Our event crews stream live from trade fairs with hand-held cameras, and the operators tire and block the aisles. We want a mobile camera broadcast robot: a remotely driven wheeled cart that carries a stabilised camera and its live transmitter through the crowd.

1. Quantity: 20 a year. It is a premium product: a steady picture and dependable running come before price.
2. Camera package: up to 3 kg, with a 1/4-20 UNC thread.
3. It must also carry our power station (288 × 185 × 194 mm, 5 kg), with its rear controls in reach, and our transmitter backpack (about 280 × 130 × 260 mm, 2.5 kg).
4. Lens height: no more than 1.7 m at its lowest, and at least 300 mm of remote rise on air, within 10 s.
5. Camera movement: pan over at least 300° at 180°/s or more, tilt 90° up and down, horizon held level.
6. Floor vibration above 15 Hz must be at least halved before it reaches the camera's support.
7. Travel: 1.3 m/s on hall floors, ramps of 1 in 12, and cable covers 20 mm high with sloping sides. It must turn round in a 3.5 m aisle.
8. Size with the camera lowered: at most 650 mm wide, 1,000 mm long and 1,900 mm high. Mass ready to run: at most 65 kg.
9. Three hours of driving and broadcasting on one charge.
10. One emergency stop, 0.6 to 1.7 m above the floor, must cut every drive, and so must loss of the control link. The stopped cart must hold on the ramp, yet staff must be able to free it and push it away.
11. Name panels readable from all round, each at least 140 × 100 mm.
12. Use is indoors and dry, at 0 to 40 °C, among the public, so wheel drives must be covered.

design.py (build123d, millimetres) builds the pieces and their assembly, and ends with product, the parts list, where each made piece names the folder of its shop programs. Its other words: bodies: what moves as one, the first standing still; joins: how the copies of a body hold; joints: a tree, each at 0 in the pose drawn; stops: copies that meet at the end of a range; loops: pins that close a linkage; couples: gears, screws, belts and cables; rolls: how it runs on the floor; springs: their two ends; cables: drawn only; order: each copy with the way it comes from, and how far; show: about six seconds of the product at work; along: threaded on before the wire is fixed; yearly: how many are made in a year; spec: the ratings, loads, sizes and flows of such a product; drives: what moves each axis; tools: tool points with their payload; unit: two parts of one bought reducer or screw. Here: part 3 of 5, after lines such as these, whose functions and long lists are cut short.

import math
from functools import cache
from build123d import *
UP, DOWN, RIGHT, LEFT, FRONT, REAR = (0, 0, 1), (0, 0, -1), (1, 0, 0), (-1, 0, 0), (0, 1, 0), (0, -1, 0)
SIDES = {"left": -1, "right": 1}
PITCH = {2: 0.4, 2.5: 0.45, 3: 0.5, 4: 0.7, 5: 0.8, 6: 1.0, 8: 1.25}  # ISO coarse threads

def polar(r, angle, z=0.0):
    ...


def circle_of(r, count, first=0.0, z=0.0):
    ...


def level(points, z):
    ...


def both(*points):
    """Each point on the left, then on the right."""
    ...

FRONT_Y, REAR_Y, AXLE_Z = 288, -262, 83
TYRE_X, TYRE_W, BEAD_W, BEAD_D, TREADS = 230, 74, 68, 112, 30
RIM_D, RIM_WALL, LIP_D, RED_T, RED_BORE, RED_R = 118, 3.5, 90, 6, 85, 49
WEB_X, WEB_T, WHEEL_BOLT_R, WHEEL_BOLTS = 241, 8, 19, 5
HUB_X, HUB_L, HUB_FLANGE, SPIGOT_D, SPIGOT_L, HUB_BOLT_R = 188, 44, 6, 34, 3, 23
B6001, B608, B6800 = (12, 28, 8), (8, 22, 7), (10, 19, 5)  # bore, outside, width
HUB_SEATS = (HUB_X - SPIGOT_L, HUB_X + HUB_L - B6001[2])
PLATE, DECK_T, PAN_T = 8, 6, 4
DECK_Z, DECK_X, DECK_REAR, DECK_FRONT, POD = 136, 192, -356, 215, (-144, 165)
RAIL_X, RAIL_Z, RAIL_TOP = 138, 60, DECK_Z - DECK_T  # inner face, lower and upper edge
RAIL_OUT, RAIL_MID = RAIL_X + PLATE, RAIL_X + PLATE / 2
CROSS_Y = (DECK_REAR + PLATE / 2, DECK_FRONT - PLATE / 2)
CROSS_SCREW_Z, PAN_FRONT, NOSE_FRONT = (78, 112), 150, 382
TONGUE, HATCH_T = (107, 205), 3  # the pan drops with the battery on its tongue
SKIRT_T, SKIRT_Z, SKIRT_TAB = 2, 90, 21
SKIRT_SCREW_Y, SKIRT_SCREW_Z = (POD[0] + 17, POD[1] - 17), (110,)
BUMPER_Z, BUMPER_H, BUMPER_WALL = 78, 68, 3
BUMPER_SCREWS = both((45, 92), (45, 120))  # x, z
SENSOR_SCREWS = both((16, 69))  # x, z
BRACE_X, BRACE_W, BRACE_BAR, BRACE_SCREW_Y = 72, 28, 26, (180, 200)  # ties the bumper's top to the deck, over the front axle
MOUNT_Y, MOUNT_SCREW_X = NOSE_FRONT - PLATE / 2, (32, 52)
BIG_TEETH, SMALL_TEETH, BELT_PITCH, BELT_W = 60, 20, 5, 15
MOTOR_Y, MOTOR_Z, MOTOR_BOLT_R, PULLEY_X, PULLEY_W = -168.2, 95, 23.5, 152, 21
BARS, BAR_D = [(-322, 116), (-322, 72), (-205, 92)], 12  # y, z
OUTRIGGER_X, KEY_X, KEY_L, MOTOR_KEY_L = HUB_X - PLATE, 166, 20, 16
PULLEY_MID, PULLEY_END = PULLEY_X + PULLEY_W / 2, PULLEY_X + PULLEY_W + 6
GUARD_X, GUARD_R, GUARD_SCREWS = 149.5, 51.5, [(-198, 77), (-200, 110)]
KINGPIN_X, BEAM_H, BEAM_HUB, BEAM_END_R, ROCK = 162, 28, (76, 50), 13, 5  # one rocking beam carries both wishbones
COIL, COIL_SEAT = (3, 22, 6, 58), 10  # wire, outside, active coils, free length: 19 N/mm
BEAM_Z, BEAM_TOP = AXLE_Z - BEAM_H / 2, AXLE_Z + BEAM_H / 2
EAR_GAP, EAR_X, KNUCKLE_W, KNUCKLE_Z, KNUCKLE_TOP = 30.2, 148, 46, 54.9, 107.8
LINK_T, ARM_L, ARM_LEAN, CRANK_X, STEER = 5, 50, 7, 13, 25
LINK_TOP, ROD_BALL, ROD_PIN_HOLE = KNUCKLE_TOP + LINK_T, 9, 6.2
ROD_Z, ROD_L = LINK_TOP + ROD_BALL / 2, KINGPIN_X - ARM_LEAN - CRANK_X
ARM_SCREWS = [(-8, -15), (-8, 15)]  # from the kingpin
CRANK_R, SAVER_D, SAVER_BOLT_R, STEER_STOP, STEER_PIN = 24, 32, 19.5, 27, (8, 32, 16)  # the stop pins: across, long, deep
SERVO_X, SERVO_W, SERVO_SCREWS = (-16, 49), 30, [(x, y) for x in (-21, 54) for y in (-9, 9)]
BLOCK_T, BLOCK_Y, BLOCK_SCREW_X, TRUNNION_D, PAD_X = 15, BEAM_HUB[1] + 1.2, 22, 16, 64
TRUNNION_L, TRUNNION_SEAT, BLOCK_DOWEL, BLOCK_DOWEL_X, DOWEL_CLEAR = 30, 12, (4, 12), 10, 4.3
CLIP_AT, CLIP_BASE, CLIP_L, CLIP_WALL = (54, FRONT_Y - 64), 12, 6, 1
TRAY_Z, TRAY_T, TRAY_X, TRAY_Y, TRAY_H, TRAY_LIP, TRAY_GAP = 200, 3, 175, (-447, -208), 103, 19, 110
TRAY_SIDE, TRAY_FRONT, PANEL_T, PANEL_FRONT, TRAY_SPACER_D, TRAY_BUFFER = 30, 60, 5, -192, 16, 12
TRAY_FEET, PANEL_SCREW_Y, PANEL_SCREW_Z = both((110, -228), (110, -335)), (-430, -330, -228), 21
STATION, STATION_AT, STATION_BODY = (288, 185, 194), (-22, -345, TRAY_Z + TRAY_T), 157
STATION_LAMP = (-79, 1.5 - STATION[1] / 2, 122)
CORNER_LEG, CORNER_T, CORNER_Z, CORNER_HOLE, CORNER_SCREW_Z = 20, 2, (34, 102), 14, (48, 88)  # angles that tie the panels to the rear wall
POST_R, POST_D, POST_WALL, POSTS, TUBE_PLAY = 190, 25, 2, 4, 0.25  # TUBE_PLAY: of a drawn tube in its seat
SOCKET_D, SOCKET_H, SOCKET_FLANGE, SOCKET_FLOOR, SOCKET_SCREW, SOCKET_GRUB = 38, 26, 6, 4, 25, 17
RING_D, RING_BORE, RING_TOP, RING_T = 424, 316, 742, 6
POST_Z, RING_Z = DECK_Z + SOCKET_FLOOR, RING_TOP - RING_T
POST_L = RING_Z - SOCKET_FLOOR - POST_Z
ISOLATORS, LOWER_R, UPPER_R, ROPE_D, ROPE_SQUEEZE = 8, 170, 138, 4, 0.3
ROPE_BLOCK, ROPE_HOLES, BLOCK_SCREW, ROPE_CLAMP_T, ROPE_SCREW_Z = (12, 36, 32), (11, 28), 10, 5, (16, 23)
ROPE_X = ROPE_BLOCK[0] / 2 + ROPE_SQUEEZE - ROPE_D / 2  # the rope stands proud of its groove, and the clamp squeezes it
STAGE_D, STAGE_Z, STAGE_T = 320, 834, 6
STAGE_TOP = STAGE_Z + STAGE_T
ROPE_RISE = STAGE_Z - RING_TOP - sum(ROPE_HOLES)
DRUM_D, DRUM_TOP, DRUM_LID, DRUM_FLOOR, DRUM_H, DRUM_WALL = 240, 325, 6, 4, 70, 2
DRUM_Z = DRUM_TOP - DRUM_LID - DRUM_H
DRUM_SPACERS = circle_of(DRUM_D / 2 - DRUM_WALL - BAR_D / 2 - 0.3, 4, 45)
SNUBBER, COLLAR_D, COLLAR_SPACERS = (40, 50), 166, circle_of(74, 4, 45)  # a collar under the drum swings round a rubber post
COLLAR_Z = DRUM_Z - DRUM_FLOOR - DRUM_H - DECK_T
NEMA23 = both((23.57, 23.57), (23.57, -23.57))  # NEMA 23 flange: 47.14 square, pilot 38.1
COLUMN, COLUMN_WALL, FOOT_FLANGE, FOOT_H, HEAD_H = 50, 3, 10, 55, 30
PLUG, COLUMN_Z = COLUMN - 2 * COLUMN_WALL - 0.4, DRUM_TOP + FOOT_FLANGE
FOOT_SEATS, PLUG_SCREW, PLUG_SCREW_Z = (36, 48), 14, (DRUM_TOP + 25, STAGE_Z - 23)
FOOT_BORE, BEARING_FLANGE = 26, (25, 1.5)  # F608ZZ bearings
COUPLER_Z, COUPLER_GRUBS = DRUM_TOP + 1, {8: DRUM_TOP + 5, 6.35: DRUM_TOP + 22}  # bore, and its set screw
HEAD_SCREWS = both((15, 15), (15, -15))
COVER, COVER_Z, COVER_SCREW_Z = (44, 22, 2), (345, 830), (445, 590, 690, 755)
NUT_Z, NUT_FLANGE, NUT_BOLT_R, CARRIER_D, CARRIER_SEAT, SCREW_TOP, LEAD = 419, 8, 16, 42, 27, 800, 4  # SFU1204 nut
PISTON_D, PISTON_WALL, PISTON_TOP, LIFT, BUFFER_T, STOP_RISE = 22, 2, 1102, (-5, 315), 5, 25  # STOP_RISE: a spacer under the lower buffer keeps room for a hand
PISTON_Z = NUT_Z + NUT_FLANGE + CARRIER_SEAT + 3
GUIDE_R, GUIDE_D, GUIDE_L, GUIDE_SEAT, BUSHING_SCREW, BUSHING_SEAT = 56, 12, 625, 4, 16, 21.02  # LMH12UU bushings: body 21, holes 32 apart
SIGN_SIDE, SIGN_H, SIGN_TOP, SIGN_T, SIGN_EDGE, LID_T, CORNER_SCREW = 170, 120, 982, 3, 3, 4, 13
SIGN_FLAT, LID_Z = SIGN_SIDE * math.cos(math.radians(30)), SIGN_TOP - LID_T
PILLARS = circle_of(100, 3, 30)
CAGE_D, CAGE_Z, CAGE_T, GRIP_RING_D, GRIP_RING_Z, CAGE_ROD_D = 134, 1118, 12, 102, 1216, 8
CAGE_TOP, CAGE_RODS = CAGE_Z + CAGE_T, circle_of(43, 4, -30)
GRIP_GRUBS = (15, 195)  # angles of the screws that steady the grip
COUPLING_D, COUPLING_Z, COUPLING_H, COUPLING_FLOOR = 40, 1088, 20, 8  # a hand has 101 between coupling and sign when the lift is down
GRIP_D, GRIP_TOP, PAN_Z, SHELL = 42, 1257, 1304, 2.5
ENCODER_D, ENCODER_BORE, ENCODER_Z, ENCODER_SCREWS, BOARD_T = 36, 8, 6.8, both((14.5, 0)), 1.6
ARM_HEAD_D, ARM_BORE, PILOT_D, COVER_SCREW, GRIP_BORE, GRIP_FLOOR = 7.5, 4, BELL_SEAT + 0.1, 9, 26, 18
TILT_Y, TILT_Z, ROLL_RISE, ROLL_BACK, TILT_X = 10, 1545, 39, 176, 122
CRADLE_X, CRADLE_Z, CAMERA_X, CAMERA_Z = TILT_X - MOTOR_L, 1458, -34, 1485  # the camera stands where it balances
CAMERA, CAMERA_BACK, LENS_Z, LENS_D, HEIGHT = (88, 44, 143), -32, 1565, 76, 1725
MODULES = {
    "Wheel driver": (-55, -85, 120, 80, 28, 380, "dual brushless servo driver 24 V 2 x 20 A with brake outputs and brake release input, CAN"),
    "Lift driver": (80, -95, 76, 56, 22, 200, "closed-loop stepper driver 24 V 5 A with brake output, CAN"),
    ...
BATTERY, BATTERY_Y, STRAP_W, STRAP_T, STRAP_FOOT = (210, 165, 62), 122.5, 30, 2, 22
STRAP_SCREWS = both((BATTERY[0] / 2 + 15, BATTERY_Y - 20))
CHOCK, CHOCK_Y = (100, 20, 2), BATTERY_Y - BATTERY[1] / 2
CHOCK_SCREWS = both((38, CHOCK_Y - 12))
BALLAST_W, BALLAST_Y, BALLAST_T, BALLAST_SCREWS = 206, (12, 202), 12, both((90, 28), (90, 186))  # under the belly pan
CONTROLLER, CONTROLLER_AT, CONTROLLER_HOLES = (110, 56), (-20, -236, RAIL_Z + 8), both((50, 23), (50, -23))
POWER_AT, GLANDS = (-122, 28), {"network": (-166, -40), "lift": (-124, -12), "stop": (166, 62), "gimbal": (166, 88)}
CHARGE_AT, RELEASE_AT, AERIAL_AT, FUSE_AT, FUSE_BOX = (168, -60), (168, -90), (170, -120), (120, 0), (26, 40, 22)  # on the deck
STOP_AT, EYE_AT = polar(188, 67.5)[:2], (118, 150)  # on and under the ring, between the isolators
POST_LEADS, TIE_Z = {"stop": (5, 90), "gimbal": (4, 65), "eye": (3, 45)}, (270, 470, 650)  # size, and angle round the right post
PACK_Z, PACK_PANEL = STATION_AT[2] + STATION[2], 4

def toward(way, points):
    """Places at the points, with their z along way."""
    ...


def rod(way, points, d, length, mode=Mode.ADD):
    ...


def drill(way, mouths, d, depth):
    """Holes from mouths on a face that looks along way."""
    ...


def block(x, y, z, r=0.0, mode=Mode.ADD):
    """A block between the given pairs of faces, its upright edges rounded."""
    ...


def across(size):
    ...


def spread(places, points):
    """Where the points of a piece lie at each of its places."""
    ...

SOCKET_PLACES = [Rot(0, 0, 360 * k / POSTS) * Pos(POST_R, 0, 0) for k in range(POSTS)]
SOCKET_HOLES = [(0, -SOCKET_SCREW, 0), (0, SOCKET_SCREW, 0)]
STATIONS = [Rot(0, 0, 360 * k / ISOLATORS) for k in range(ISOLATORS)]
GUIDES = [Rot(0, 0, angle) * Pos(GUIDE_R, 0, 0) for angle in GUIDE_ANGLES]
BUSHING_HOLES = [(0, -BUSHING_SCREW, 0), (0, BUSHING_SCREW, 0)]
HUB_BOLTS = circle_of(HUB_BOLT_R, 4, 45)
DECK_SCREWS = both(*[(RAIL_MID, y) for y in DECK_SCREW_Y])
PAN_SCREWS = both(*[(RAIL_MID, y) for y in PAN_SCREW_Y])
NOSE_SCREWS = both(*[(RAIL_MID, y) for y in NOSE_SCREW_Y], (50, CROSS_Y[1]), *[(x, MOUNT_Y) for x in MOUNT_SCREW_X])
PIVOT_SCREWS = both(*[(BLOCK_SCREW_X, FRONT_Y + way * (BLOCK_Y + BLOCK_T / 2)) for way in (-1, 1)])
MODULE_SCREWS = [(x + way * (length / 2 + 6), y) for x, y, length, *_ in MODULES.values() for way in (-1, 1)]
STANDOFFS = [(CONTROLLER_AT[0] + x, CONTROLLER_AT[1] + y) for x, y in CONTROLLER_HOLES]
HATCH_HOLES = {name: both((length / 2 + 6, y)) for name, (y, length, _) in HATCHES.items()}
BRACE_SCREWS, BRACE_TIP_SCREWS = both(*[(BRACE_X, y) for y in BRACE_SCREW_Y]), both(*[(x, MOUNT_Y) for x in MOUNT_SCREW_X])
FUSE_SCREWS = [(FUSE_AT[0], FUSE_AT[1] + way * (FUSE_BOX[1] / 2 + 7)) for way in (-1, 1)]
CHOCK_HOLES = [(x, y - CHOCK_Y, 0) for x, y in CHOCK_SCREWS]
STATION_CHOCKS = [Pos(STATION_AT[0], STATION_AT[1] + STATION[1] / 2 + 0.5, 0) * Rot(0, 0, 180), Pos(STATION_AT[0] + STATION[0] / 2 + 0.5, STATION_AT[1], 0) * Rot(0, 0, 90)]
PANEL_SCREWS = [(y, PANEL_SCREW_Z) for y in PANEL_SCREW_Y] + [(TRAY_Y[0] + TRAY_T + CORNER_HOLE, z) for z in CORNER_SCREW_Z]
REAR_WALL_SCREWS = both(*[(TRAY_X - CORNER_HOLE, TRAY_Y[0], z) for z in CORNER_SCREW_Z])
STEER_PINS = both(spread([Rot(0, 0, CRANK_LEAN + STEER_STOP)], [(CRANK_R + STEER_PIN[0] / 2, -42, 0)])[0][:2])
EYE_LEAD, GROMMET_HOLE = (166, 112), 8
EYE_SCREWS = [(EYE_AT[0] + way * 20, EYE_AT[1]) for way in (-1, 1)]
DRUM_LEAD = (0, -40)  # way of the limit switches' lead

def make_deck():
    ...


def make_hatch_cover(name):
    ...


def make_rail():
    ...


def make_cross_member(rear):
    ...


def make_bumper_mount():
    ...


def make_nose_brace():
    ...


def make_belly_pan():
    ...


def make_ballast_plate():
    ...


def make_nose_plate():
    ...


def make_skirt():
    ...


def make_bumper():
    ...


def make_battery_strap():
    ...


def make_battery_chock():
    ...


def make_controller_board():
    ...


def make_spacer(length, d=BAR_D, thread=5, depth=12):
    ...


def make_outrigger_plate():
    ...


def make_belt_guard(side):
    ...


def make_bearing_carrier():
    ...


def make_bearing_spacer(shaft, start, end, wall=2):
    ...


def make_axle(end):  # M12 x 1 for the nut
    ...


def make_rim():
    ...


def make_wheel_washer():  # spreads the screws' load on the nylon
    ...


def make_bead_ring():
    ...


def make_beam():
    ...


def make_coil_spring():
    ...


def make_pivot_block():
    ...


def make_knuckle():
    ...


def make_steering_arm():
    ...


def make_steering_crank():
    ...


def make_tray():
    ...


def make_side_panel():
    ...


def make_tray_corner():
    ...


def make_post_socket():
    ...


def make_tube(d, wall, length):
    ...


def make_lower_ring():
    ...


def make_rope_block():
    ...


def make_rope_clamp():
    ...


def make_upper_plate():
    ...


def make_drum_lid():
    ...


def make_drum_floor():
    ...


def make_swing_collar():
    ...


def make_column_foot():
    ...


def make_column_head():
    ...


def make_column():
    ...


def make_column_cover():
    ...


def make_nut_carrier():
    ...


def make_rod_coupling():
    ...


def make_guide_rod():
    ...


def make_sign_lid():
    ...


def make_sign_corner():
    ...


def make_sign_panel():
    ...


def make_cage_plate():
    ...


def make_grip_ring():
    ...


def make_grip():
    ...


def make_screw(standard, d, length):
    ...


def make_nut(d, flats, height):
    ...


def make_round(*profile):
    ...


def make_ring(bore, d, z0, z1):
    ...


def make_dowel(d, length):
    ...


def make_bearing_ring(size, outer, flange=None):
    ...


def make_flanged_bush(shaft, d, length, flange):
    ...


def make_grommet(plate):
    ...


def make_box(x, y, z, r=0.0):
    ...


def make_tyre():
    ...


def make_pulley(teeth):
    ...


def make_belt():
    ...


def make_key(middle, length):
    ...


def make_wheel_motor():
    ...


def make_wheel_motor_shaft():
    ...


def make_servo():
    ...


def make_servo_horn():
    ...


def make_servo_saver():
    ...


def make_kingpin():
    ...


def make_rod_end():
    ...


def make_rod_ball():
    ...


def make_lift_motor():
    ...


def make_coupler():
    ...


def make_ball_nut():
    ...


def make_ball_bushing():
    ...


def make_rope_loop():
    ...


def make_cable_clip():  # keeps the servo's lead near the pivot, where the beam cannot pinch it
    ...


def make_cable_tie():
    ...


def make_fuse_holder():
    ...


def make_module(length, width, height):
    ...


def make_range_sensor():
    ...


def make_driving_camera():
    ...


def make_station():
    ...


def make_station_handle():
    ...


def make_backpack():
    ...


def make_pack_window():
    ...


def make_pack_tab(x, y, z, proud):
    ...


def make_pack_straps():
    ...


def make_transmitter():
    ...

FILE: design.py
def make_top_clamp():
    with BuildPart() as clamp:
        block(across(36), (TILT_Y - 18, TILT_Y + 13), (0, 20), 3)
        block(across(36), (TILT_Y - 10, TILT_Y + 10), (10, 20), mode=Mode.SUBTRACT)
        drill(UP, [(0, CAMERA_BACK + CAMERA_SCREW_Y, 20)], 12.6, 15)
        drill(DOWN, [(0, CAMERA_BACK + CAMERA_SCREW_Y, 0)], 6.6, 5)
        drill(REAR, [(-12, TILT_Y - 18, 15)], 4, 8)
    return clamp.part


def make_video_converter():
    with BuildPart() as unit:
        height = HEIGHT - CAMERA_Z - CAMERA[2] - 10
        block(across(54), across(20), (0, height), 2.5)
        block(across(46), (-10, -9.4), (12, height - 8), mode=Mode.SUBTRACT)
        rod(RIGHT, [(27, 0, 28), (27, 0, 40)], 8, 5)
    return unit.part


def make_console():
    with BuildPart() as console:
        block(across(32), across(28), (0, 2), 3)
        block(across(24), (2, 12), (1.5, 2), 1, Mode.SUBTRACT)
        block((-14, -5), (-14, -11), (0.5, 2), 1, Mode.SUBTRACT)  # USB-C socket that charges the grip
        rod(UP, [(-6, -5, 2)], 11, 5)
        rod(UP, [(8, -3, 2), (8, -10, 2)], 5.5, 1.5)
    return console.part


# Where each copy stands, on which body, and what the piece is
ALU, SHEET_ALU, STEEL, STAINLESS, NYLON = "aluminium 6061-T6", "aluminium 5052-H32", "mild steel S235", "stainless steel 303", "PA12"
BLACK, BRIGHT, BLACK_PLASTIC, POWDER = "black anodised", "aluminium", "black plastic", "black paint"
MAKERS, PLACES, BODY_OF, PIECES = {}, {}, {}, {}


def fit(name, maker, places, body, **words):
    MAKERS[name], PLACES[name], PIECES[name] = maker, places, words
    for k in range(len(places)):
        BODY_OF[f"{name}-{k + 1}"] = body if isinstance(body, str) else body[k * len(body) // len(places)]


def made(name, maker, places, body="chassis", material=ALU, finish=BLACK, **words):
    fit(name, maker, places, body, folder=name.lower().replace(" ", "_"), material=material, finish=finish, **words)


def bought(name, what, maker, places, body="chassis", **words):
    fit(name, maker, places, body, bought=what, **words)


def screws(name, what, places, body="chassis", finish="blackened steel"):
    standard, size = what.split()
    d, length = map(float, size.lstrip("M").split("x"))
    bought(name, what, lambda: make_screw(standard, d, length), places, body, finish=finish)


def bearings(name, what, size, places, fixed, turning, flange=None):
    bought(f"{name} outer ring", what, lambda: make_bearing_ring(size, True, flange), places, fixed, material="steel")
    bought(f"{name} inner ring", what, lambda: make_bearing_ring(size, False), places, turning, material="steel")


def on(places, *within):
    """Each of the places within, at each of the places."""
    return [at * inner for at in places for inner in within]


def lifted(*heights):
    return [Pos(0, 0, z) for z in heights]


def thread(male, d, pitch, start, end):
    return {"male": male, "d": d, "pitch": pitch, "from": list(start), "to": list(end)}


def tapped(d, mouths, depth, way=DOWN):
    return [thread(False, d, PITCH[d], p, Vector(p) + Vector(way) * depth) for p in mouths]


def sideways(x, points):
    """Places at (y, z) on the left and right faces at x, looking outward."""
    return [at for side in (-1, 1) for at in toward((side, 0, 0), [(side * x, y, z) for y, z in points])]


def frame(origin, x, z):
    return Plane(Vector(origin), x_dir=x, z_dir=z).location


def axis_across(y, z):
    return [frame((0, y, z), UP, way) for way in (LEFT, RIGHT)]


HERE = [Location()]
CAMERA_SCREW_Y, TOP_X = 34, CAMERA_X + 15
REAR_HUBS, FRONT_HUBS, MOTOR_AXES = axis_across(REAR_Y, AXLE_Z), axis_across(FRONT_Y, AXLE_Z), axis_across(MOTOR_Y, MOTOR_Z)
HUBS, AXLE = REAR_HUBS + FRONT_HUBS, Pos(0, FRONT_Y, 0)
WHEELS = [f"{side} {end} wheel" for end in ("rear", "front") for side in SIDES]
KNUCKLES, TIE_RODS, ROTORS = ([f"{side} {what}" for side in SIDES] for what in ("knuckle", "tie rod", "rotor"))
CARRIERS = ["chassis", "chassis"] + KNUCKLES
ENDS = [Pos(0, DECK_REAR, 0) * Rot(0, 0, 180), Pos(0, NOSE_FRONT, 0)]

made("Deck", make_deck, lifted(RAIL_TOP))
made("Hatch cover", lambda: make_hatch_cover("computer"), lifted(DECK_Z), material="acrylic", finish=BLACK_PLASTIC)
made("Driver hatch", lambda: make_hatch_cover("drivers"), lifted(DECK_Z), material="acrylic", finish=BLACK_PLASTIC)
screws("Hatch screw", "ISO7380 M4x8", toward(UP, level(sum(HATCH_HOLES.values(), []), DECK_Z + HATCH_T)))
made("Rail", make_rail, [Pos(x, 0, 0) for x in (-RAIL_MID, RAIL_MID)])
made("Rear cross member", lambda: make_cross_member(True), [Pos(0, CROSS_Y[0], 0)])
made("Front cross member", lambda: make_cross_member(False), [Pos(0, CROSS_Y[1], 0)])
made("Bumper mount", make_bumper_mount, [Pos(0, MOUNT_Y, 0)])
made("Belly pan", make_belly_pan, lifted(RAIL_Z - PAN_T))
made("Ballast plate", make_ballast_plate, lifted(RAIL_Z - PAN_T - BALLAST_T), material=STEEL, finish=POWDER)
screws("Ballast screw", "ISO10642 M4x16", toward(DOWN, level(BALLAST_SCREWS, RAIL_Z - PAN_T - BALLAST_T)))
made("Nose plate", make_nose_plate, lifted(RAIL_Z - DECK_T))
made("Nose brace", make_nose_brace, lifted(DECK_Z))
screws("Brace screw", "ISO7380 M5x12", toward(UP, level(BRACE_SCREWS, DECK_Z + DECK_T)), finish="stainless steel")
screws("Brace tip screw", "ISO7380 M4x14", toward(UP, level(BRACE_TIP_SCREWS, DECK_Z + DECK_T)), finish="stainless steel")
made("Side skirt", make_skirt, [Pos(0, sum(POD), 0) * Rot(0, 0, 180), Location()], material=SHEET_ALU, finish=POWDER)
made("Bumper", make_bumper, on(ENDS, Pos(0, 0, BUMPER_Z)), material=NYLON, finish=BLACK_PLASTIC)
bought("Bumper insert", "INSERT M4x8", lambda: make_ring(4, 5, -8, 0), on(ENDS, *toward(REAR, [(x, 0, z) for x, z in BUMPER_SCREWS])))
screws("Bumper screw", "ISO4762 M4x16", on(ENDS, *toward(REAR, [(x, -PLATE, z) for x, z in BUMPER_SCREWS])))
screws("Frame screw", "ISO7380 M4x16", sideways(RAIL_OUT, [(y, z) for y in CROSS_Y for z in CROSS_SCREW_Z]))
screws("Deck screw", "ISO7380 M4x14", toward(UP, level(DECK_SCREWS, DECK_Z)))
screws("Pan screw", "ISO7380 M4x10", toward(DOWN, level(PAN_SCREWS, RAIL_Z - PAN_T)))
screws("Nose screw", "ISO7380 M4x14", toward(DOWN, level(NOSE_SCREWS, RAIL_Z - DECK_T)))
screws("Skirt screw", "ISO7380 M4x8", sideways(RAIL_OUT + SKIRT_T, [(y, z) for y in SKIRT_SCREW_Y for z in SKIRT_SCREW_Z]))

made("Outrigger plate", make_outrigger_plate, [Pos(side * (HUB_X - PLATE / 2), 0, 0) for side in (-1, 1)])
made("Outrigger bar", lambda: make_spacer(OUTRIGGER_X - RAIL_OUT, depth=10), sideways(RAIL_OUT, BARS), finish=BRIGHT)
screws("Bar screw", "ISO7380 M5x16", [at * Pos(0, 0, -PLATE) * Rot(180, 0, 0) for at in sideways(RAIL_OUT, BARS)])
screws("Outrigger screw", "ISO7380 M5x16", sideways(HUB_X, BARS))
WHEEL_MOTOR = "brushless motor 24 V 150 W 3000 rpm, geared 5:1, with Hall sensors, 1000-line encoder, 0.5 N m spring brake"
bought("Wheel motor", WHEEL_MOTOR, make_wheel_motor, on(MOTOR_AXES, Pos(0, 0, RAIL_X)), grams=1400, material="steel", finish=POWDER, threads=tapped(5, circle_of(MOTOR_BOLT_R, 4, 45), 11))
bought("Wheel motor shaft", WHEEL_MOTOR, make_wheel_motor_shaft, on(MOTOR_AXES, Pos(0, 0, RAIL_X)), ROTORS, grams=48, material="steel")
screws("Wheel motor screw", "ISO7380 M5x16", on(MOTOR_AXES, *toward(UP, circle_of(MOTOR_BOLT_R, 4, 45, RAIL_OUT))))
bought("Motor pulley", "pulley HTD 5M-15, 20 teeth, bore 12 with keyway", lambda: make_pulley(SMALL_TEETH), MOTOR_AXES, ROTORS, material="aluminium", threads=tapped(4, [(13.5, 0, PULLEY_MID)], 5.7, LEFT))
screws("Pulley set screw", "ISO4026 M4x5", on(MOTOR_AXES, *toward(RIGHT, [(12.5, 0, PULLEY_MID)])), ROTORS)
bought("Motor key", "parallel key DIN 6885 A 4x4x16", lambda: make_key(PULLEY_MID, MOTOR_KEY_L), MOTOR_AXES, ROTORS, material="steel")
bought("Wheel pulley", "pulley HTD 5M-15, 60 teeth, bore 12 with keyway", lambda: make_pulley(BIG_TEETH), REAR_HUBS, WHEELS[:2], material="aluminium", finish=BLACK)
bought("Pulley key", "parallel key DIN 6885 A 4x4x20", lambda: make_key(KEY_X, KEY_L), REAR_HUBS, WHEELS[:2], material="steel")
bought("Belt", "toothed belt HTD 400-5M-15", make_belt, [Pos(side * PULLEY_MID, 0, 0) for side in (-1, 1)], material="rubber", finish="black rubber")
made("Pulley spacer", lambda: make_bearing_spacer(B6001[0], PULLEY_END, HUB_SEATS[0]), REAR_HUBS, WHEELS[:2], STAINLESS, "stainless steel")
made("Left belt guard", lambda: make_belt_guard(-1), HERE, material=NYLON, finish=BLACK_PLASTIC)
made("Right belt guard", lambda: make_belt_guard(1), HERE, material=NYLON, finish=BLACK_PLASTIC)
screws("Guard screw", "TAPPING 2.9x16", sideways(HUB_X, GUARD_SCREWS))

made("Bearing carrier", make_bearing_carrier, HUBS, CARRIERS)
screws("Carrier screw", "ISO4762 M4x12", on(HUBS, *toward(UP, level(HUB_BOLTS, HUB_X + HUB_FLANGE))), CARRIERS)
bearings("Wheel bearing", "BEARING 6001", B6001, on(HUBS, *lifted(*HUB_SEATS)), CARRIERS, WHEELS)
made("Bearing spacer", lambda: make_bearing_spacer(B6001[0], HUB_SEATS[0] + B6001[2], HUB_SEATS[1]), HUBS, WHEELS, STAINLESS, "stainless steel")
made("Rear axle", lambda: make_axle("rear"), REAR_HUBS, WHEELS[:2], "alloy steel 42CrMo4", "blackened steel")
made("Front axle", lambda: make_axle("front"), FRONT_HUBS, WHEELS[2:], "alloy steel 42CrMo4", "blackened steel")
bought("Axle nut", "ISO4035 M12x1", lambda: make_nut(12, 18, 6), on(REAR_HUBS, Pos(0, 0, PULLEY_X - 6)) + on(FRONT_HUBS, Pos(0, 0, HUB_SEATS[0] - 6)), WHEELS)
made("Rim", make_rim, HUBS, WHEELS, NYLON, BLACK_PLASTIC)
bought("Tyre", "treaded rubber tyre 166 x 74 with foam insert", make_tyre, on(HUBS, Pos(0, 0, TYRE_X)), WHEELS, material="rubber", finish="#303030 rubber", grams=480)
made("Bead ring", make_bead_ring, HUBS, WHEELS, finish="#d82848 anodised")
screws("Bead screw", "ISO4762 M3x10", on(HUBS, *toward(DOWN, circle_of(RED_R, WHEEL_BOLTS, 36, TYRE_X + BEAD_W / 2 - 4))), WHEELS)
made("Wheel washer", make_wheel_washer, on(HUBS, Pos(0, 0, WEB_X + WEB_T)), WHEELS)
screws("Wheel screw", "ISO4762 M4x16", on(HUBS, *toward(UP, circle_of(WHEEL_BOLT_R, WHEEL_BOLTS, 0, WEB_X + WEB_T + 2))), WHEELS)

KINGPINS = both((KINGPIN_X, FRONT_Y))
ROD_PINS = [(side * x, FRONT_Y - ARM_L) for side in (-1, 1) for x in (CRANK_X, CRANK_X + ROD_L)]
ROD_PIN_BODIES = ["crank", KNUCKLES[0], "crank", KNUCKLES[1]]
ROD_ENDS = [Pos(x, y, ROD_Z) * Rot(0, 0, turn) for (x, y), turn in zip(ROD_PINS, (180, 0, 0, 180))]
TRUNNIONS = [frame((0, FRONT_Y, AXLE_Z), RIGHT, way) for way in (REAR, FRONT)]
made("Front beam", make_beam, [AXLE * Pos(0, 0, BEAM_Z)], "beam")
PIVOTS = on([AXLE, AXLE * Rot(0, 0, 180)], Pos(0, -BLOCK_Y - BLOCK_T / 2, 0))
made("Pivot block", make_pivot_block, PIVOTS)
bought("Pivot dowel", "ISO2338 4x12", lambda: make_dowel(*BLOCK_DOWEL), on(PIVOTS, *toward(DOWN, both((BLOCK_DOWEL_X, 0, RAIL_Z + BLOCK_DOWEL[1] - 4)))))
screws("Pivot screw", "ISO7380 M5x16", toward(DOWN, level(PIVOT_SCREWS, RAIL_Z - DECK_T)))
bought("Trunnion", "ISO2338 16x30", lambda: make_dowel(TRUNNION_D, TRUNNION_L), on(TRUNNIONS, Pos(0, 0, BLOCK_Y + TRUNNION_SEAT - TRUNNION_L)))
bought("Trunnion bush", "flanged bronze bush 16 x 18 x 17", lambda: make_flanged_bush(TRUNNION_D, TRUNNION_D + 2, 16, 24), on(TRUNNIONS, Pos(0, 0, BEAM_HUB[1])), "beam", material="bronze")  # both bores are reamed to size, in line, after pressing
bought("Rock pad", "FOOT 10x3", lambda: make_round((0, 0), (10, 0), (8.4, -3), (0, -3)), toward(DOWN, both((PAD_X, FRONT_Y, RAIL_Z))))
bought("Cable clip", "self-adhesive cable clip 12 x 12 for a 4 mm lead", make_cable_clip, [Pos(*CLIP_AT, RAIL_Z)], material="PA6", finish=BLACK_PLASTIC)
COIL_FEET = both((BRACE_X, FRONT_Y, BEAM_TOP - COIL_SEAT))
made("Front spring", make_coil_spring, toward(UP, COIL_FEET), "beam", "spring steel", "zinc steel")
screws("Spring pilot", "ISO4762 M8x12", toward(DOWN, level(COIL_FEET, DECK_Z)), finish="zinc steel")  # its head keeps the spring's upper end
bought("Spring pilot nut", "ISO4035 M8", lambda: make_nut(8, 13, 4), toward(UP, level(COIL_FEET, DECK_Z + DECK_T)))
made("Knuckle", make_knuckle, [AXLE * Rot(0, 0, 180), AXLE], KNUCKLES, finish=BRIGHT)
bought("Kingpin bush", "flanged bronze bush 10 x 12 x 10", lambda: make_flanged_bush(10, 12, 9, 18), toward(UP, level(KINGPINS, BEAM_TOP)) + toward(DOWN, level(KINGPINS, BEAM_Z)), "beam", material="bronze")
KINGPIN_SHOULDER = AXLE_Z - EAR_GAP / 2 - LINK_TOP
bought("Kingpin", "shoulder screw ISO 7379 10 x 45, M8", make_kingpin, toward(UP, level(KINGPINS, LINK_TOP)), KNUCKLES, material="steel", threads=[thread(True, 8, 1.25, (0, 0, KINGPIN_SHOULDER), (0, 0, KINGPIN_SHOULDER - 13))])
made("Steering arm", make_steering_arm, [Pos(-KINGPIN_X, FRONT_Y, LINK_TOP) * Rot(0, 180, 0), Pos(KINGPIN_X, FRONT_Y, KNUCKLE_TOP)], KNUCKLES, STEEL, "zinc steel")
screws("Steering arm screw", "ISO4762 M4x12", toward(UP, both(*[(KINGPIN_X + x, FRONT_Y + y, LINK_TOP) for x, y in ARM_SCREWS])), KNUCKLES, "zinc steel")
SERVO = "sealed servo 12 V 3 A, metal gears 200:1, 10 N m, absolute angle sensor"
bought("Steering servo", SERVO, make_servo, [AXLE], "beam", grams=200, material="aluminium", finish=BLACK)
bought("Servo horn", SERVO, make_servo_horn, [AXLE * Pos(0, 0, KNUCKLE_TOP)], "crank", grams=20, material="aluminium", threads=tapped(3, circle_of(9, 4, 45), 6))
screws("Servo screw", "ISO4762 M4x10", on([AXLE], *toward(UP, level(SERVO_SCREWS, BEAM_TOP + 3))), "beam")
made("Steering crank", make_steering_crank, [AXLE * Pos(0, 0, KNUCKLE_TOP)], "crank", STEEL, "zinc steel")
screws("Crank screw", "ISO4762 M3x10", on([AXLE], *toward(UP, circle_of(9, 4, 45, LINK_TOP))), "crank")
bought("Servo saver", "servo saver with sprung cam, slips at 11 N m", make_servo_saver, [AXLE * Pos(0, 0, KNUCKLE_TOP)], "crank", grams=110, material="steel", finish="blackened steel")
screws("Saver screw", "ISO4762 M3x8", on([AXLE], *toward(UP, circle_of(SAVER_BOLT_R, 4, 0, LINK_TOP + 3))), "crank")
bought("Steering stop", "ISO2338 8x32", lambda: make_dowel(*STEER_PIN[:2]), on([AXLE], *toward(UP, level(STEER_PINS, BEAM_TOP - STEER_PIN[2]))), "beam")
bought("Rod end", "rod end SI6, M6", make_rod_end, ROD_ENDS, TIE_RODS, material="steel", threads=tapped(6, [(30, 0, 0)], 13, LEFT))
bought("Rod end ball", "rod end SI6, M6", make_rod_ball, ROD_ENDS, ROD_PIN_BODIES, material="steel")
screws("Rod end screw", "ISO4762 M6x20", toward(UP, level(ROD_PINS, LINK_TOP + ROD_BALL)), ROD_PIN_BODIES, "zinc steel")
bought("Rod end nut", "ISO4032 M6", lambda: make_nut(6, 10, 5.2), toward(DOWN, level(ROD_PINS, KNUCKLE_TOP)), ROD_PIN_BODIES)

screws("Tie rod", f"ROD M6x{ROD_L - 38}", sideways(CRANK_X + ROD_L - 19, [(FRONT_Y - ARM_L, ROD_Z)]), TIE_RODS, "zinc steel")
bought("Tie rod nut", "ISO4035 M6", lambda: make_nut(6, 10, 3), on(ROD_ENDS, *toward(RIGHT, [(30, 0, 0)])), TIE_RODS)

bought("Battery", "LiFePO4 battery 25.6 V 15 Ah with protection board and thermistor", lambda: make_box(across(BATTERY[0]), across(BATTERY[1]), (0, BATTERY[2]), 4), [Pos(0, BATTERY_Y, RAIL_Z)], grams=4300, material="plastic", finish="blue plastic")
STRAP = Pos(0, STRAP_SCREWS[0][1], RAIL_Z)
made("Battery strap", make_battery_strap, [STRAP], material=SHEET_ALU, finish=BRIGHT)
bought("Battery pad", "self-adhesive foam tape 30 x 3", lambda: make_box(across(190), across(STRAP_W), (-3, 0)), [STRAP * Pos(0, 0, BATTERY[2] + 2), frame((0, CROSS_Y[1] - PLATE / 2, MOTOR_Z), RIGHT, FRONT)], material="foam")
made("Battery chock", make_battery_chock, [Pos(0, CHOCK_Y, RAIL_Z)], finish=BRIGHT)
screws("Strap screw", "ISO7380 M4x6", toward(UP, level(STRAP_SCREWS + CHOCK_SCREWS, RAIL_Z + STRAP_T)))
for module, (x, y, *size, grams, what) in MODULES.items():
    bought(module, what, lambda size=size: make_module(*size), [Pos(x, y, RAIL_Z)], grams=grams, material="plastic", finish="dark grey plastic")
screws("Module screw", "ISO7380 M4x6", toward(UP, level(MODULE_SCREWS, RAIL_Z + 2)))
made("Controller board", make_controller_board, [Pos(*CONTROLLER_AT)], material="FR4", finish="green plastic")
bought("Board pillar", "brass hexagon spacer M3 x 8, male and female", lambda: make_round((0, -4), (3, -4), (3, 0), (5.5, 0), (5.5, 8), (3, 8), (3, 2), (0, 2)), toward(UP, level(STANDOFFS, RAIL_Z)), material="brass",
       threads=[thread(True, 3, 0.5, (0, 0, 0), (0, 0, -4))] + tapped(3, [(0, 0, 8)], 6))
screws("Board screw", "ISO4762 M3x6", toward(UP, level(STANDOFFS, CONTROLLER_AT[2] + BOARD_T)))
bought("Range sensor", "time-of-flight range sensor 5 V", make_range_sensor, ENDS, grams=12, material="plastic", finish=BLACK_PLASTIC)
screws("Sensor screw", "ISO4762 M3x16", on(ENDS, *toward(FRONT, [(x, 11, z) for x, z in SENSOR_SCREWS])))
bought("Driving camera", "USB camera 5 V, 150 degrees wide", make_driving_camera, [Pos(*EYE_AT, RING_Z) * Rot(0, 180, 0)], grams=35, material="plastic", finish=BLACK_PLASTIC)
screws("Driving camera screw", "ISO7380 M4x8", toward(DOWN, level(EYE_SCREWS, RING_Z - 3)))
bought("Power button", "latching push button 16 mm with green lamp, 36 V 5 A", lambda: make_round((0, -30), (16, -30), (16, 0), (21, 0), (21, 8, 1), (17, 8), (15, 14), (0, 16)), [Pos(*POWER_AT, DECK_Z)], grams=18, material="plastic", finish="#35e08a plastic",
       threads=[thread(True, 16, 1, (0, 0, 0), (0, 0, -14))])
bought("Charging socket", "panel socket GX16, two poles, 29.2 V 5 A, with cap", lambda: make_round((0, -20), (16, -20), (16, 0), (19, 0), (19, 2), (18, 2), (18, 10, 2), (0, 10)), [Pos(*CHARGE_AT, DECK_Z)], grams=14, material="plastic", finish=BLACK_PLASTIC,
       threads=[thread(True, 16, 1, (0, 0, 0), (0, 0, -10))])
bought("Brake release", "key switch 16 mm, 24 V 3 A", lambda: make_round((0, -30), (16, -30), (16, 0), (19, 0), (19, 3, 1), (0, 3)), [Pos(*RELEASE_AT, DECK_Z)], grams=25, material="plastic", finish=BLACK_PLASTIC,
       threads=[thread(True, 16, 1, (0, 0, 0), (0, 0, -14))])
bought("Aerial", "bulkhead aerial 2.4 GHz", lambda: make_round((0, -16), (16, -16), (16, 0), (22, 0), (22, 10), (13, 16), (9, 108, 2), (0, 108)), [Pos(*AERIAL_AT, DECK_Z)], grams=30, material="plastic", finish=BLACK_PLASTIC,
       threads=[thread(True, 16, 1, (0, 0, 0), (0, 0, -14))])
bought("Fuse holder", "three-way panel fuse block with lid, negative bar and blade fuses: 30 A drives, 5 A logic, 7.5 A charging", make_fuse_holder, [Pos(*FUSE_AT, DECK_Z)], grams=40, material="plastic", finish=BLACK_PLASTIC)
screws("Fuse holder screw", "ISO7380 M4x8", toward(UP, level(FUSE_SCREWS, DECK_Z + 3)))
bought("Panel nut", "panel nut M16 x 1", lambda: make_nut(16, 19, 3), [Pos(*at, RAIL_TOP - 3) for at in (POWER_AT, CHARGE_AT, RELEASE_AT, AERIAL_AT)], material="brass", threads=[thread(False, 16, 1, (0, 0, 0), (0, 0, 3))])
bought("Stop button", "emergency stop button 22 mm, latching, two break contacts 24 V 6 A", lambda: make_round((0, -42), (22, -42), (22, 0), (29, 0), (29, 12), (20, 12), (20, 17), (40, 17, 1), (40, 28, 5), (0, 30)), [Pos(*STOP_AT, RING_TOP)], grams=55, material="plastic", finish="red plastic",
       threads=[thread(True, 22, 1, (0, 0, 0), (0, 0, -14))])
bought("Stop button nut", "panel nut M22 x 1", lambda: make_nut(22, 27, 5), [Pos(*STOP_AT, RING_Z - 5)], material="plastic", threads=[thread(False, 22, 1, (0, 0, 0), (0, 0, 5))])
bought("Cable gland", "GLAND M12", lambda: make_round((6.5, -8), (12, -8), (12, 0), (17, 0), (17, 3.5), (12, 3.5), (12, 5.5), (16.8, 5.5), (16.8, 16), (12, 22), (6.5, 22)), toward(UP, level(GLANDS.values(), DECK_Z)), finish=BLACK_PLASTIC)
bought("Cable tie", "cable tie 4.8 x 200", make_cable_tie, [Pos(POST_R, 0, z) for z in TIE_Z], material="PA6", finish=BLACK_PLASTIC, flexible=True)

made("Tray", make_tray, lifted(TRAY_Z), material=SHEET_ALU, finish=POWDER)
made("Tray spacer", lambda: make_spacer(TRAY_Z - DECK_Z, TRAY_SPACER_D), toward(UP, level(TRAY_FEET, DECK_Z)))
screws("Tray spacer screw", "ISO7380 M5x16", toward(DOWN, level(TRAY_FEET, RAIL_TOP)))
screws("Tray screw", "ISO7380 M5x12", toward(UP, level(TRAY_FEET, TRAY_Z + TRAY_T)))
made("Side panel", make_side_panel, [Pos(side * (TRAY_X + PANEL_T / 2), 0, TRAY_Z) for side in (-1, 1)], material="phenolic laminate", finish="#c06a28 plastic")
screws("Side panel screw", "ISO7380 M4x12", sideways(TRAY_X + PANEL_T, [(y, TRAY_Z + z) for y, z in PANEL_SCREWS]))
made("Tray corner", make_tray_corner, [Pos(side * TRAY_X, TRAY_Y[0] + TRAY_T, TRAY_Z) * Rot(0, 0, turn) for side, turn in ((-1, 0), (1, 90))])
bought("Tray buffer", "self-adhesive sponge rubber strip 12 x 12", lambda: make_box(across(2 * (TRAY_X + PANEL_T)), (-TRAY_BUFFER, 0), (-TRAY_BUFFER, 0)), [Pos(0, TRAY_Y[0], TRAY_Z + TRAY_LIP)], material="rubber", finish="black rubber")
made("Station chock", make_battery_chock, on(STATION_CHOCKS, Pos(0, 0, TRAY_Z + TRAY_T)))
screws("Tray fitting screw", "ISO7380 M4x10", on(lifted(TRAY_Z), *toward(REAR, REAR_WALL_SCREWS), *toward(UP, level(spread(STATION_CHOCKS, CHOCK_HOLES), TRAY_T + CHOCK[2]))))
NUT_GRIPS = [PANEL_T + (TRAY_T if z == PANEL_SCREW_Z else CORNER_T) for _, z in PANEL_SCREWS] * 2 + [TRAY_T + CORNER_T] * len(PLACES["Tray fitting screw"])
bought("Side panel nut", "ISO4032 M4", lambda: make_nut(4, 7, 3.2), [at * Pos(0, 0, -grip) * Rot(180, 0, 0) for at, grip in zip(PLACES["Side panel screw"] + PLACES["Tray fitting screw"], NUT_GRIPS)], finish="blackened steel")
POWER_STATION, ON_TRAY = "portable power station 288 Wh 600 W with battery management", [Pos(*STATION_AT)]
bought("Power station", POWER_STATION, make_station, ON_TRAY, grams=4750, material="plastic", finish="#26282b plastic")
bought("Station handle", POWER_STATION, make_station_handle, ON_TRAY, grams=200, material="plastic", finish="#8c8d88 plastic")
bought("Station display", POWER_STATION, lambda: make_box((-41.5, 39.5), (0.3, 1.5), (97.5, 134.5)), on(ON_TRAY, Pos(0, -STATION[1] / 2, 0)), grams=30, material="glass", finish="#3a4046 plastic")
bought("Station lamp", POWER_STATION, lambda: make_round((0, -6), (23, -6), (23, -4.5), (20, -4.5), (20, 0), (27, 0), (27, 2.5, 1), (0, 2.5)), on(ON_TRAY, *toward(REAR, [STATION_LAMP])), grams=2, material="plastic", finish="chrome")
PACK, ON_STATION = "bonded cellular video transmitter 12 V 40 W in its backpack", lifted(PACK_Z)
bought("Backpack", PACK, make_backpack, ON_STATION, grams=800, material="fabric", finish="#1c1c1c fabric")
bought("Backpack straps", PACK, make_pack_straps, ON_STATION, grams=200, material="fabric", finish="#1c1c1c fabric")
bought("Backpack window", PACK, make_pack_window, ON_STATION, grams=20, material="plastic", finish="#c4cad8 plastic")
bought("Backpack tab", PACK, lambda: make_pack_tab((-26, 30), (-333, -300), (22, 54), PACK_PANEL), ON_STATION, grams=5, material="fabric", finish="#b4b4ac fabric")
bought("Window tab", PACK, lambda: make_pack_tab((-66, -40), (-303, -280), (142, 155), PACK_PANEL + 3), ON_STATION, grams=2, material="fabric", finish="#a8d838 fabric")
bought("Transmitter", PACK, make_transmitter, ON_STATION, grams=1400, material="plastic", finish="dark grey plastic")

SOCKETS = on(SOCKET_PLACES, Pos(0, 0, DECK_Z)) + on(SOCKET_PLACES, Pos(0, 0, RING_Z) * Rot(180, 0, 0))
made("Post socket", make_post_socket, SOCKETS)
made("Post", lambda: make_tube(POST_D, POST_WALL, POST_L), on(SOCKET_PLACES, Pos(0, 0, POST_Z)))
screws("Post set screw", "ISO4026 M6x6", on(SOCKETS, *toward(RIGHT, [(POST_D / 2 + 6, 0, SOCKET_GRUB)])))
screws("Foot screw", "ISO10642 M5x12", toward(DOWN, level(spread(SOCKET_PLACES, SOCKET_HOLES), RAIL_TOP)))
screws("Ring screw", "ISO7380 M5x12", toward(UP, level(spread(SOCKET_PLACES, SOCKET_HOLES), RING_TOP)), finish="stainless steel")
made("Lower ring", make_lower_ring, lifted(RING_Z))
ROPE_BLOCKS = on(STATIONS, Pos(LOWER_R, 0, RING_TOP)) + on(STATIONS, Pos(UPPER_R, 0, STAGE_Z) * Rot(180, 0, 0))
made("Rope block", make_rope_block, ROPE_BLOCKS, ["chassis", "stage"])
screws("Lower block screw", "ISO10642 M4x12", on(STATIONS, *toward(DOWN, [(LOWER_R, y, RING_Z) for y in (-BLOCK_SCREW, BLOCK_SCREW)])))
screws("Upper block screw", "ISO7380 M4x12", on(STATIONS, *toward(UP, [(UPPER_R, y, STAGE_TOP) for y in (-BLOCK_SCREW, BLOCK_SCREW)])), "stage", "stainless steel")
made("Rope clamp", make_rope_clamp, on(ROPE_BLOCKS, Pos(ROPE_BLOCK[0] / 2, 0, 0)), ["chassis", "stage"])
screws("Rope clamp screw", "ISO7380 M3x14", on(ROPE_BLOCKS, *toward(RIGHT, [(ROPE_BLOCK[0] / 2 + ROPE_CLAMP_T, 0, z) for z in ROPE_SCREW_Z])), ["chassis", "stage"], "stainless steel")
ROPES = on(STATIONS, *[Pos(LOWER_R + ROPE_X, 0, RING_TOP + z) * Rot(0, -math.degrees(math.atan2(ROPE_RISE, UPPER_R - LOWER_R)), 0) for z in ROPE_HOLES])
# A loop is a cut length whose ends meet under the lower clamp. It is drawn closed, as it sits under the mast, which sinks it by about 6
bought("Rope loop", "stainless wire rope 4 mm, 7 x 19", make_rope_loop, ROPES, material="stainless steel 316", finish="stainless steel", flexible=True, grams=17)
made("Upper plate", make_upper_plate, lifted(STAGE_Z), "stage")

LID_UNDER = DRUM_TOP - DRUM_LID
made("Drum lid", make_drum_lid, lifted(LID_UNDER), "stage", STEEL, POWDER)
made("Drum shell", lambda: make_tube(DRUM_D, DRUM_WALL, DRUM_H), lifted(DRUM_Z), "stage", STEEL, POWDER)
made("Drum floor", make_drum_floor, lifted(DRUM_Z - DRUM_FLOOR), "stage", STEEL, POWDER)
made("Drum spacer", lambda: make_spacer(DRUM_H), toward(UP, level(DRUM_SPACERS, DRUM_Z) + level(COLLAR_SPACERS, COLLAR_Z + DECK_T)), "stage", finish=BRIGHT)
screws("Drum lid screw", "ISO10642 M5x16", toward(UP, level(DRUM_SPACERS, DRUM_TOP)), "stage")
screws("Drum floor screw", "ISO7380 M5x12", toward(DOWN, level(DRUM_SPACERS, DRUM_Z - DRUM_FLOOR)) + toward(UP, level(COLLAR_SPACERS, DRUM_Z)), "stage")
made("Swing collar", make_swing_collar, lifted(COLLAR_Z), "stage")
screws("Collar screw", "ISO7380 M5x16", toward(DOWN, level(COLLAR_SPACERS, COLLAR_Z)), "stage")
bought("Swing buffer", "cylindrical rubber buffer 40 x 50 with M8 insert", lambda: make_round((8, 0), (SNUBBER[0], 0), (*SNUBBER, 2), (0, SNUBBER[1]), (0, 13), (8, 13)), lifted(DECK_Z), grams=95, material="rubber", finish="black rubber", threads=tapped(8, [(0, 0, 0)], 13, UP))
screws("Buffer screw", "ISO4762 M8x16", toward(DOWN, [(0, 0, RAIL_TOP)]))
bought("Grommet", "rubber grommet 5 x 8 for 6 mm plate", lambda: make_grommet(DECK_T), [Pos(*EYE_LEAD, RAIL_TOP), Pos(*DRUM_LEAD, LID_UNDER)], ["chassis", "stage"], material="rubber", finish="black rubber")
made("Column foot", make_column_foot, lifted(DRUM_TOP), "stage", finish=BRIGHT)
made("Column", make_column, lifted(COLUMN_Z), "stage", finish=BRIGHT)
made("Column head", make_column_head, lifted(STAGE_Z - HEAD_H), "stage", finish=BRIGHT)
made("Column cover", make_column_cover, [Pos(0, -COLUMN / 2 - COVER[1], COVER_Z[0])], "stage")
bought("Cover sleeve", "spacer sleeve 3.2 x 7 x 20", lambda: make_ring(3.2, 7, 0, COVER[1] - COVER[2]), toward(REAR, [(0, -COLUMN / 2, z) for z in COVER_SCREW_Z]), "stage", material="aluminium")
screws("Column screw", "ISO7380 M4x8", sideways(COLUMN / 2, [(y, z) for z in PLUG_SCREW_Z for y in (-PLUG_SCREW, PLUG_SCREW)]), "stage", "stainless steel")
screws("Column cover screw", "ISO7380 M3x25", toward(REAR, [(0, -COLUMN / 2 - COVER[1], z) for z in COVER_SCREW_Z]), "stage", "stainless steel")
screws("Column head screw", "ISO4762 M5x14", toward(UP, level(HEAD_SCREWS, STAGE_TOP)), "stage")
LIFT_MOTOR = "closed-loop stepper motor NEMA 23, 24 V 4 A, 1.2 N m, with encoder and holding brake"
bought("Lift motor", LIFT_MOTOR, make_lift_motor, lifted(LID_UNDER), "stage", grams=1280, material="steel", finish=POWDER)
bought("Lift motor shaft", LIFT_MOTOR, lambda: make_round((0, -19.9), (8, -19.9), (8, 20.5, 0.5), (0, 20.5)), lifted(LID_UNDER), "lift screw", grams=16, material="steel")
screws("Lift motor screw", "ISO4762 M5x20", toward(DOWN, level(NEMA23, LID_UNDER - 5)), "stage")
bought("Shaft coupler", "beam coupling 20 x 25, bores 8 and 6.35", make_coupler, HERE, "lift screw", material="aluminium", threads=tapped(4, [(0, 10, z) for z in COUPLER_GRUBS.values()], 6, REAR))
screws("Coupler set screw", "ISO4026 M4x6", toward(FRONT, [(0, bore / 2 + 6, z) for bore, z in COUPLER_GRUBS.items()]), "lift screw")
bearings("Screw bearing", "flanged ball bearing F608ZZ", B608, on(lifted(DRUM_TOP), Pos(0, 0, FOOT_SEATS[0]), Pos(0, 0, FOOT_H) * Rot(180, 0, 0)), "stage", "lift screw", BEARING_FLANGE)
made("Screw spacer", lambda: make_bearing_spacer(B608[0], FOOT_SEATS[0] + B608[2], FOOT_SEATS[1]), lifted(DRUM_TOP), "lift screw", STAINLESS, "stainless steel")
made("Stop spacer", lambda: make_ring(24, 42, 0, STOP_RISE), lifted(DRUM_TOP + FOOT_H), "stage", finish=BRIGHT)
bought("Lift buffer", "rubber washer 24 x 42 x 5", lambda: make_ring(24, 42, 0, BUFFER_T), lifted(DRUM_TOP + FOOT_H + STOP_RISE, STAGE_Z - HEAD_H - BUFFER_T), "stage", material="rubber", finish="black rubber")
BALL_SCREW, SCREW_SHOULDER, SCREW_NUT_Z = "ball screw SFU1204 with nut, ends machined", DRUM_TOP + FOOT_H, DRUM_TOP + FOOT_SEATS[0] - 4
bought("Ball screw", BALL_SCREW, lambda: make_round((0, COUPLER_Z + 15), (6.35, COUPLER_Z + 15, 0.5), (6.35, SCREW_NUT_Z - 5), (8, SCREW_NUT_Z - 5, 0.5), (8, SCREW_SHOULDER), (12, SCREW_SHOULDER), (12, SCREW_TOP, 1), (0, SCREW_TOP)), HERE, "lift screw", material="steel",
       threads=[thread(True, 8, 1, (0, 0, SCREW_NUT_Z - 5), (0, 0, SCREW_NUT_Z + 6))])
bought("Ball nut", BALL_SCREW, make_ball_nut, lifted(NUT_Z), "carriage", material="steel")
bought("Screw lock nut", "ISO4035 M8x1", lambda: make_nut(8, 13, 4), lifted(SCREW_NUT_Z), "lift screw")
screws("Ball nut screw", "ISO4762 M4x16", toward(DOWN, circle_of(NUT_BOLT_R, 4, 45, NUT_Z)), "carriage")
made("Nut carrier", make_nut_carrier, lifted(NUT_Z + NUT_FLANGE), "carriage", finish=BRIGHT)
MAGNET_Z = NUT_Z + NUT_FLANGE + 20
REED_L, REED_BEYOND = 24, 13  # the magnet comes up to a switch's end, and closes it before the stop
REED_Z = (MAGNET_Z + LIFT[0] - REED_BEYOND, MAGNET_Z + LIFT[1] + REED_BEYOND)
bought("Limit magnet", "MAGNET 6x3", lambda: make_round((0, 0), (6, 0), (6, 3), (0, 3)), toward(REAR, [(0, 3.5 - CARRIER_D / 2, MAGNET_Z)]), "carriage")
bought("Limit switch", "reed switch, self-adhesive, 24 V 0.5 A", lambda: make_box(across(7), (-5, 0), across(REED_L)), [Pos(0, -COLUMN / 2, z) for z in REED_Z], "stage", grams=4, material="plastic")
made("Piston tube", lambda: make_tube(PISTON_D, PISTON_WALL, PISTON_TOP - PISTON_Z), lifted(PISTON_Z), "carriage", "stainless steel 304", "stainless steel")
bought("Piston bush", "plain polymer bush 22.4 x 25 x 25", lambda: make_ring(PISTON_D + 0.4, PISTON_D + 3.08, 0, HEAD_H - 5), lifted(STAGE_Z - HEAD_H + 5), "stage", material="acetal")  # a loose steady: the rods guide
screws("Piston set screw", "ISO4026 M5x8", sideways(PISTON_D / 2 + 8, [(0, PISTON_Z + CARRIER_SEAT - 12), (0, (PISTON_TOP + COUPLING_Z) / 2)]), "carriage")
made("Rod coupling", make_rod_coupling, lifted(COUPLING_Z), "carriage")
made("Guide rod", make_guide_rod, on(GUIDES, Pos(0, 0, CAGE_Z + GUIDE_SEAT - GUIDE_L)), "carriage", "hardened shaft steel", "chrome")
screws("Guide rod screw", "ISO7380 M6x20", on(GUIDES, Pos(0, 0, CAGE_TOP)), "carriage")
bought("Ball bushing", "flanged linear ball bearing LMH12UU", make_ball_bushing, on(GUIDES, Pos(0, 0, STAGE_TOP + 6) * Rot(180, 0, 0)) + on(GUIDES, Pos(0, 0, LID_Z - 6)), "stage", grams=65, material="steel")
screws("Bushing screw", "ISO4762 M4x10", on(GUIDES, *toward(UP, level(BUSHING_HOLES, STAGE_TOP + 6))) + on(GUIDES, *toward(DOWN, level(BUSHING_HOLES, LID_Z - 6))), "stage")

made("Sign pillar", lambda: make_spacer(LID_Z - STAGE_TOP, thread=4, depth=10), toward(UP, level(PILLARS, STAGE_TOP)), "stage")
screws("Pillar foot screw", "ISO7380 M4x14", toward(DOWN, level(PILLARS, STAGE_Z)), "stage")
screws("Pillar top screw", "ISO10642 M4x12", toward(UP, level(PILLARS, SIGN_TOP)), "stage", "stainless steel")
made("Sign lid", make_sign_lid, lifted(LID_Z), "stage", finish="#77787a paint")
made("Sign corner", make_sign_corner, [Rot(0, 0, 60 * k) * Pos(SIGN_SIDE, 0, SIGN_TOP - SIGN_H) for k in range(6)], "stage", NYLON, "white plastic")
screws("Sign screw", "TAPPING 2.9x13", toward(UP, circle_of(SIGN_SIDE - CORNER_SCREW, 6, 0, SIGN_TOP)), "stage", "stainless steel")
made("Sign panel", make_sign_panel, [Rot(0, 0, 60 * k) * Pos(0, -SIGN_FLAT, SIGN_TOP - SIGN_H) for k in range(6)], "stage", "acrylic", "#18287e plastic")
made("Cage plate", make_cage_plate, lifted(CAGE_Z), "carriage")
made("Cage rod", lambda: make_spacer(GRIP_RING_Z - CAGE_TOP, CAGE_ROD_D, 4, 10), toward(UP, level(CAGE_RODS, CAGE_TOP)), "carriage")
made("Grip ring", make_grip_ring, lifted(GRIP_RING_Z), "carriage")
screws("Cage screw", "ISO7380 M4x20", toward(DOWN, level(CAGE_RODS, CAGE_Z)) + toward(UP, level(CAGE_RODS, GRIP_RING_Z + CAGE_T)), "carriage")
screws("Grip set screw", "ISO4026 M6x12", [at for angle in GRIP_GRUBS for at in toward(polar(1, angle), [polar(GRIP_D / 2 + 12, angle, GRIP_RING_Z + CAGE_T / 2)])], "carriage")

made("Grip", make_grip, lifted(CAGE_TOP), "carriage", NYLON, BLACK_PLASTIC)
bought("Grip insert", "knurled brass insert 3/8-16 UNC", lambda: make_ring(9.525, 12, 0, 14), lifted(CAGE_TOP), "carriage", material="brass", threads=[thread(False, 9.525, 1.5875, (0, 0, 0), (0, 0, 14))])
bought("Grip screw", "socket screw 3/8-16 UNC x 1 1/4", lambda: make_screw("ISO4762", 9.525, 31.75), toward(DOWN, [(0, 0, CAGE_Z - COUPLING_FLOOR)]), "carriage", material="steel", threads=[thread(True, 9.525, 1.5875, (0, 0, 0), (0, 0, -31.75))])

bought("Grip pad", "self-adhesive foam disc 25 x 3", lambda: make_round((0, 0), (25, 0), (25, 3), (0, 3)), lifted(CAGE_TOP + GRIP_FLOOR), "carriage", material="foam")
bought("Grip battery", "lithium polymer battery 14.8 V 1.1 Ah with protection board and thermistor, contacts on top", lambda: make_round((0, CAGE_TOP + GRIP_FLOOR + 2), (GRIP_BORE - 0.5, CAGE_TOP + GRIP_FLOOR + 2, 1), (GRIP_BORE - 0.5, GRIP_TOP - 2, 1), (0, GRIP_TOP - 2)), HERE, "carriage", grams=130, material="plastic")
bought("Gimbal controller", "three-axis gimbal controller 14.8 V 9 A with CAN, RS-485, charger, and a 12 V relay in the motors' supply", lambda: make_round((0, -2), (GRIP_BORE - 0.5, -2, 0.5), (GRIP_BORE - 0.5, 10), (36, 10), (36, 18), (0, 18)), lifted(GRIP_TOP), "carriage", grams=25, material="plastic", finish="green plastic")
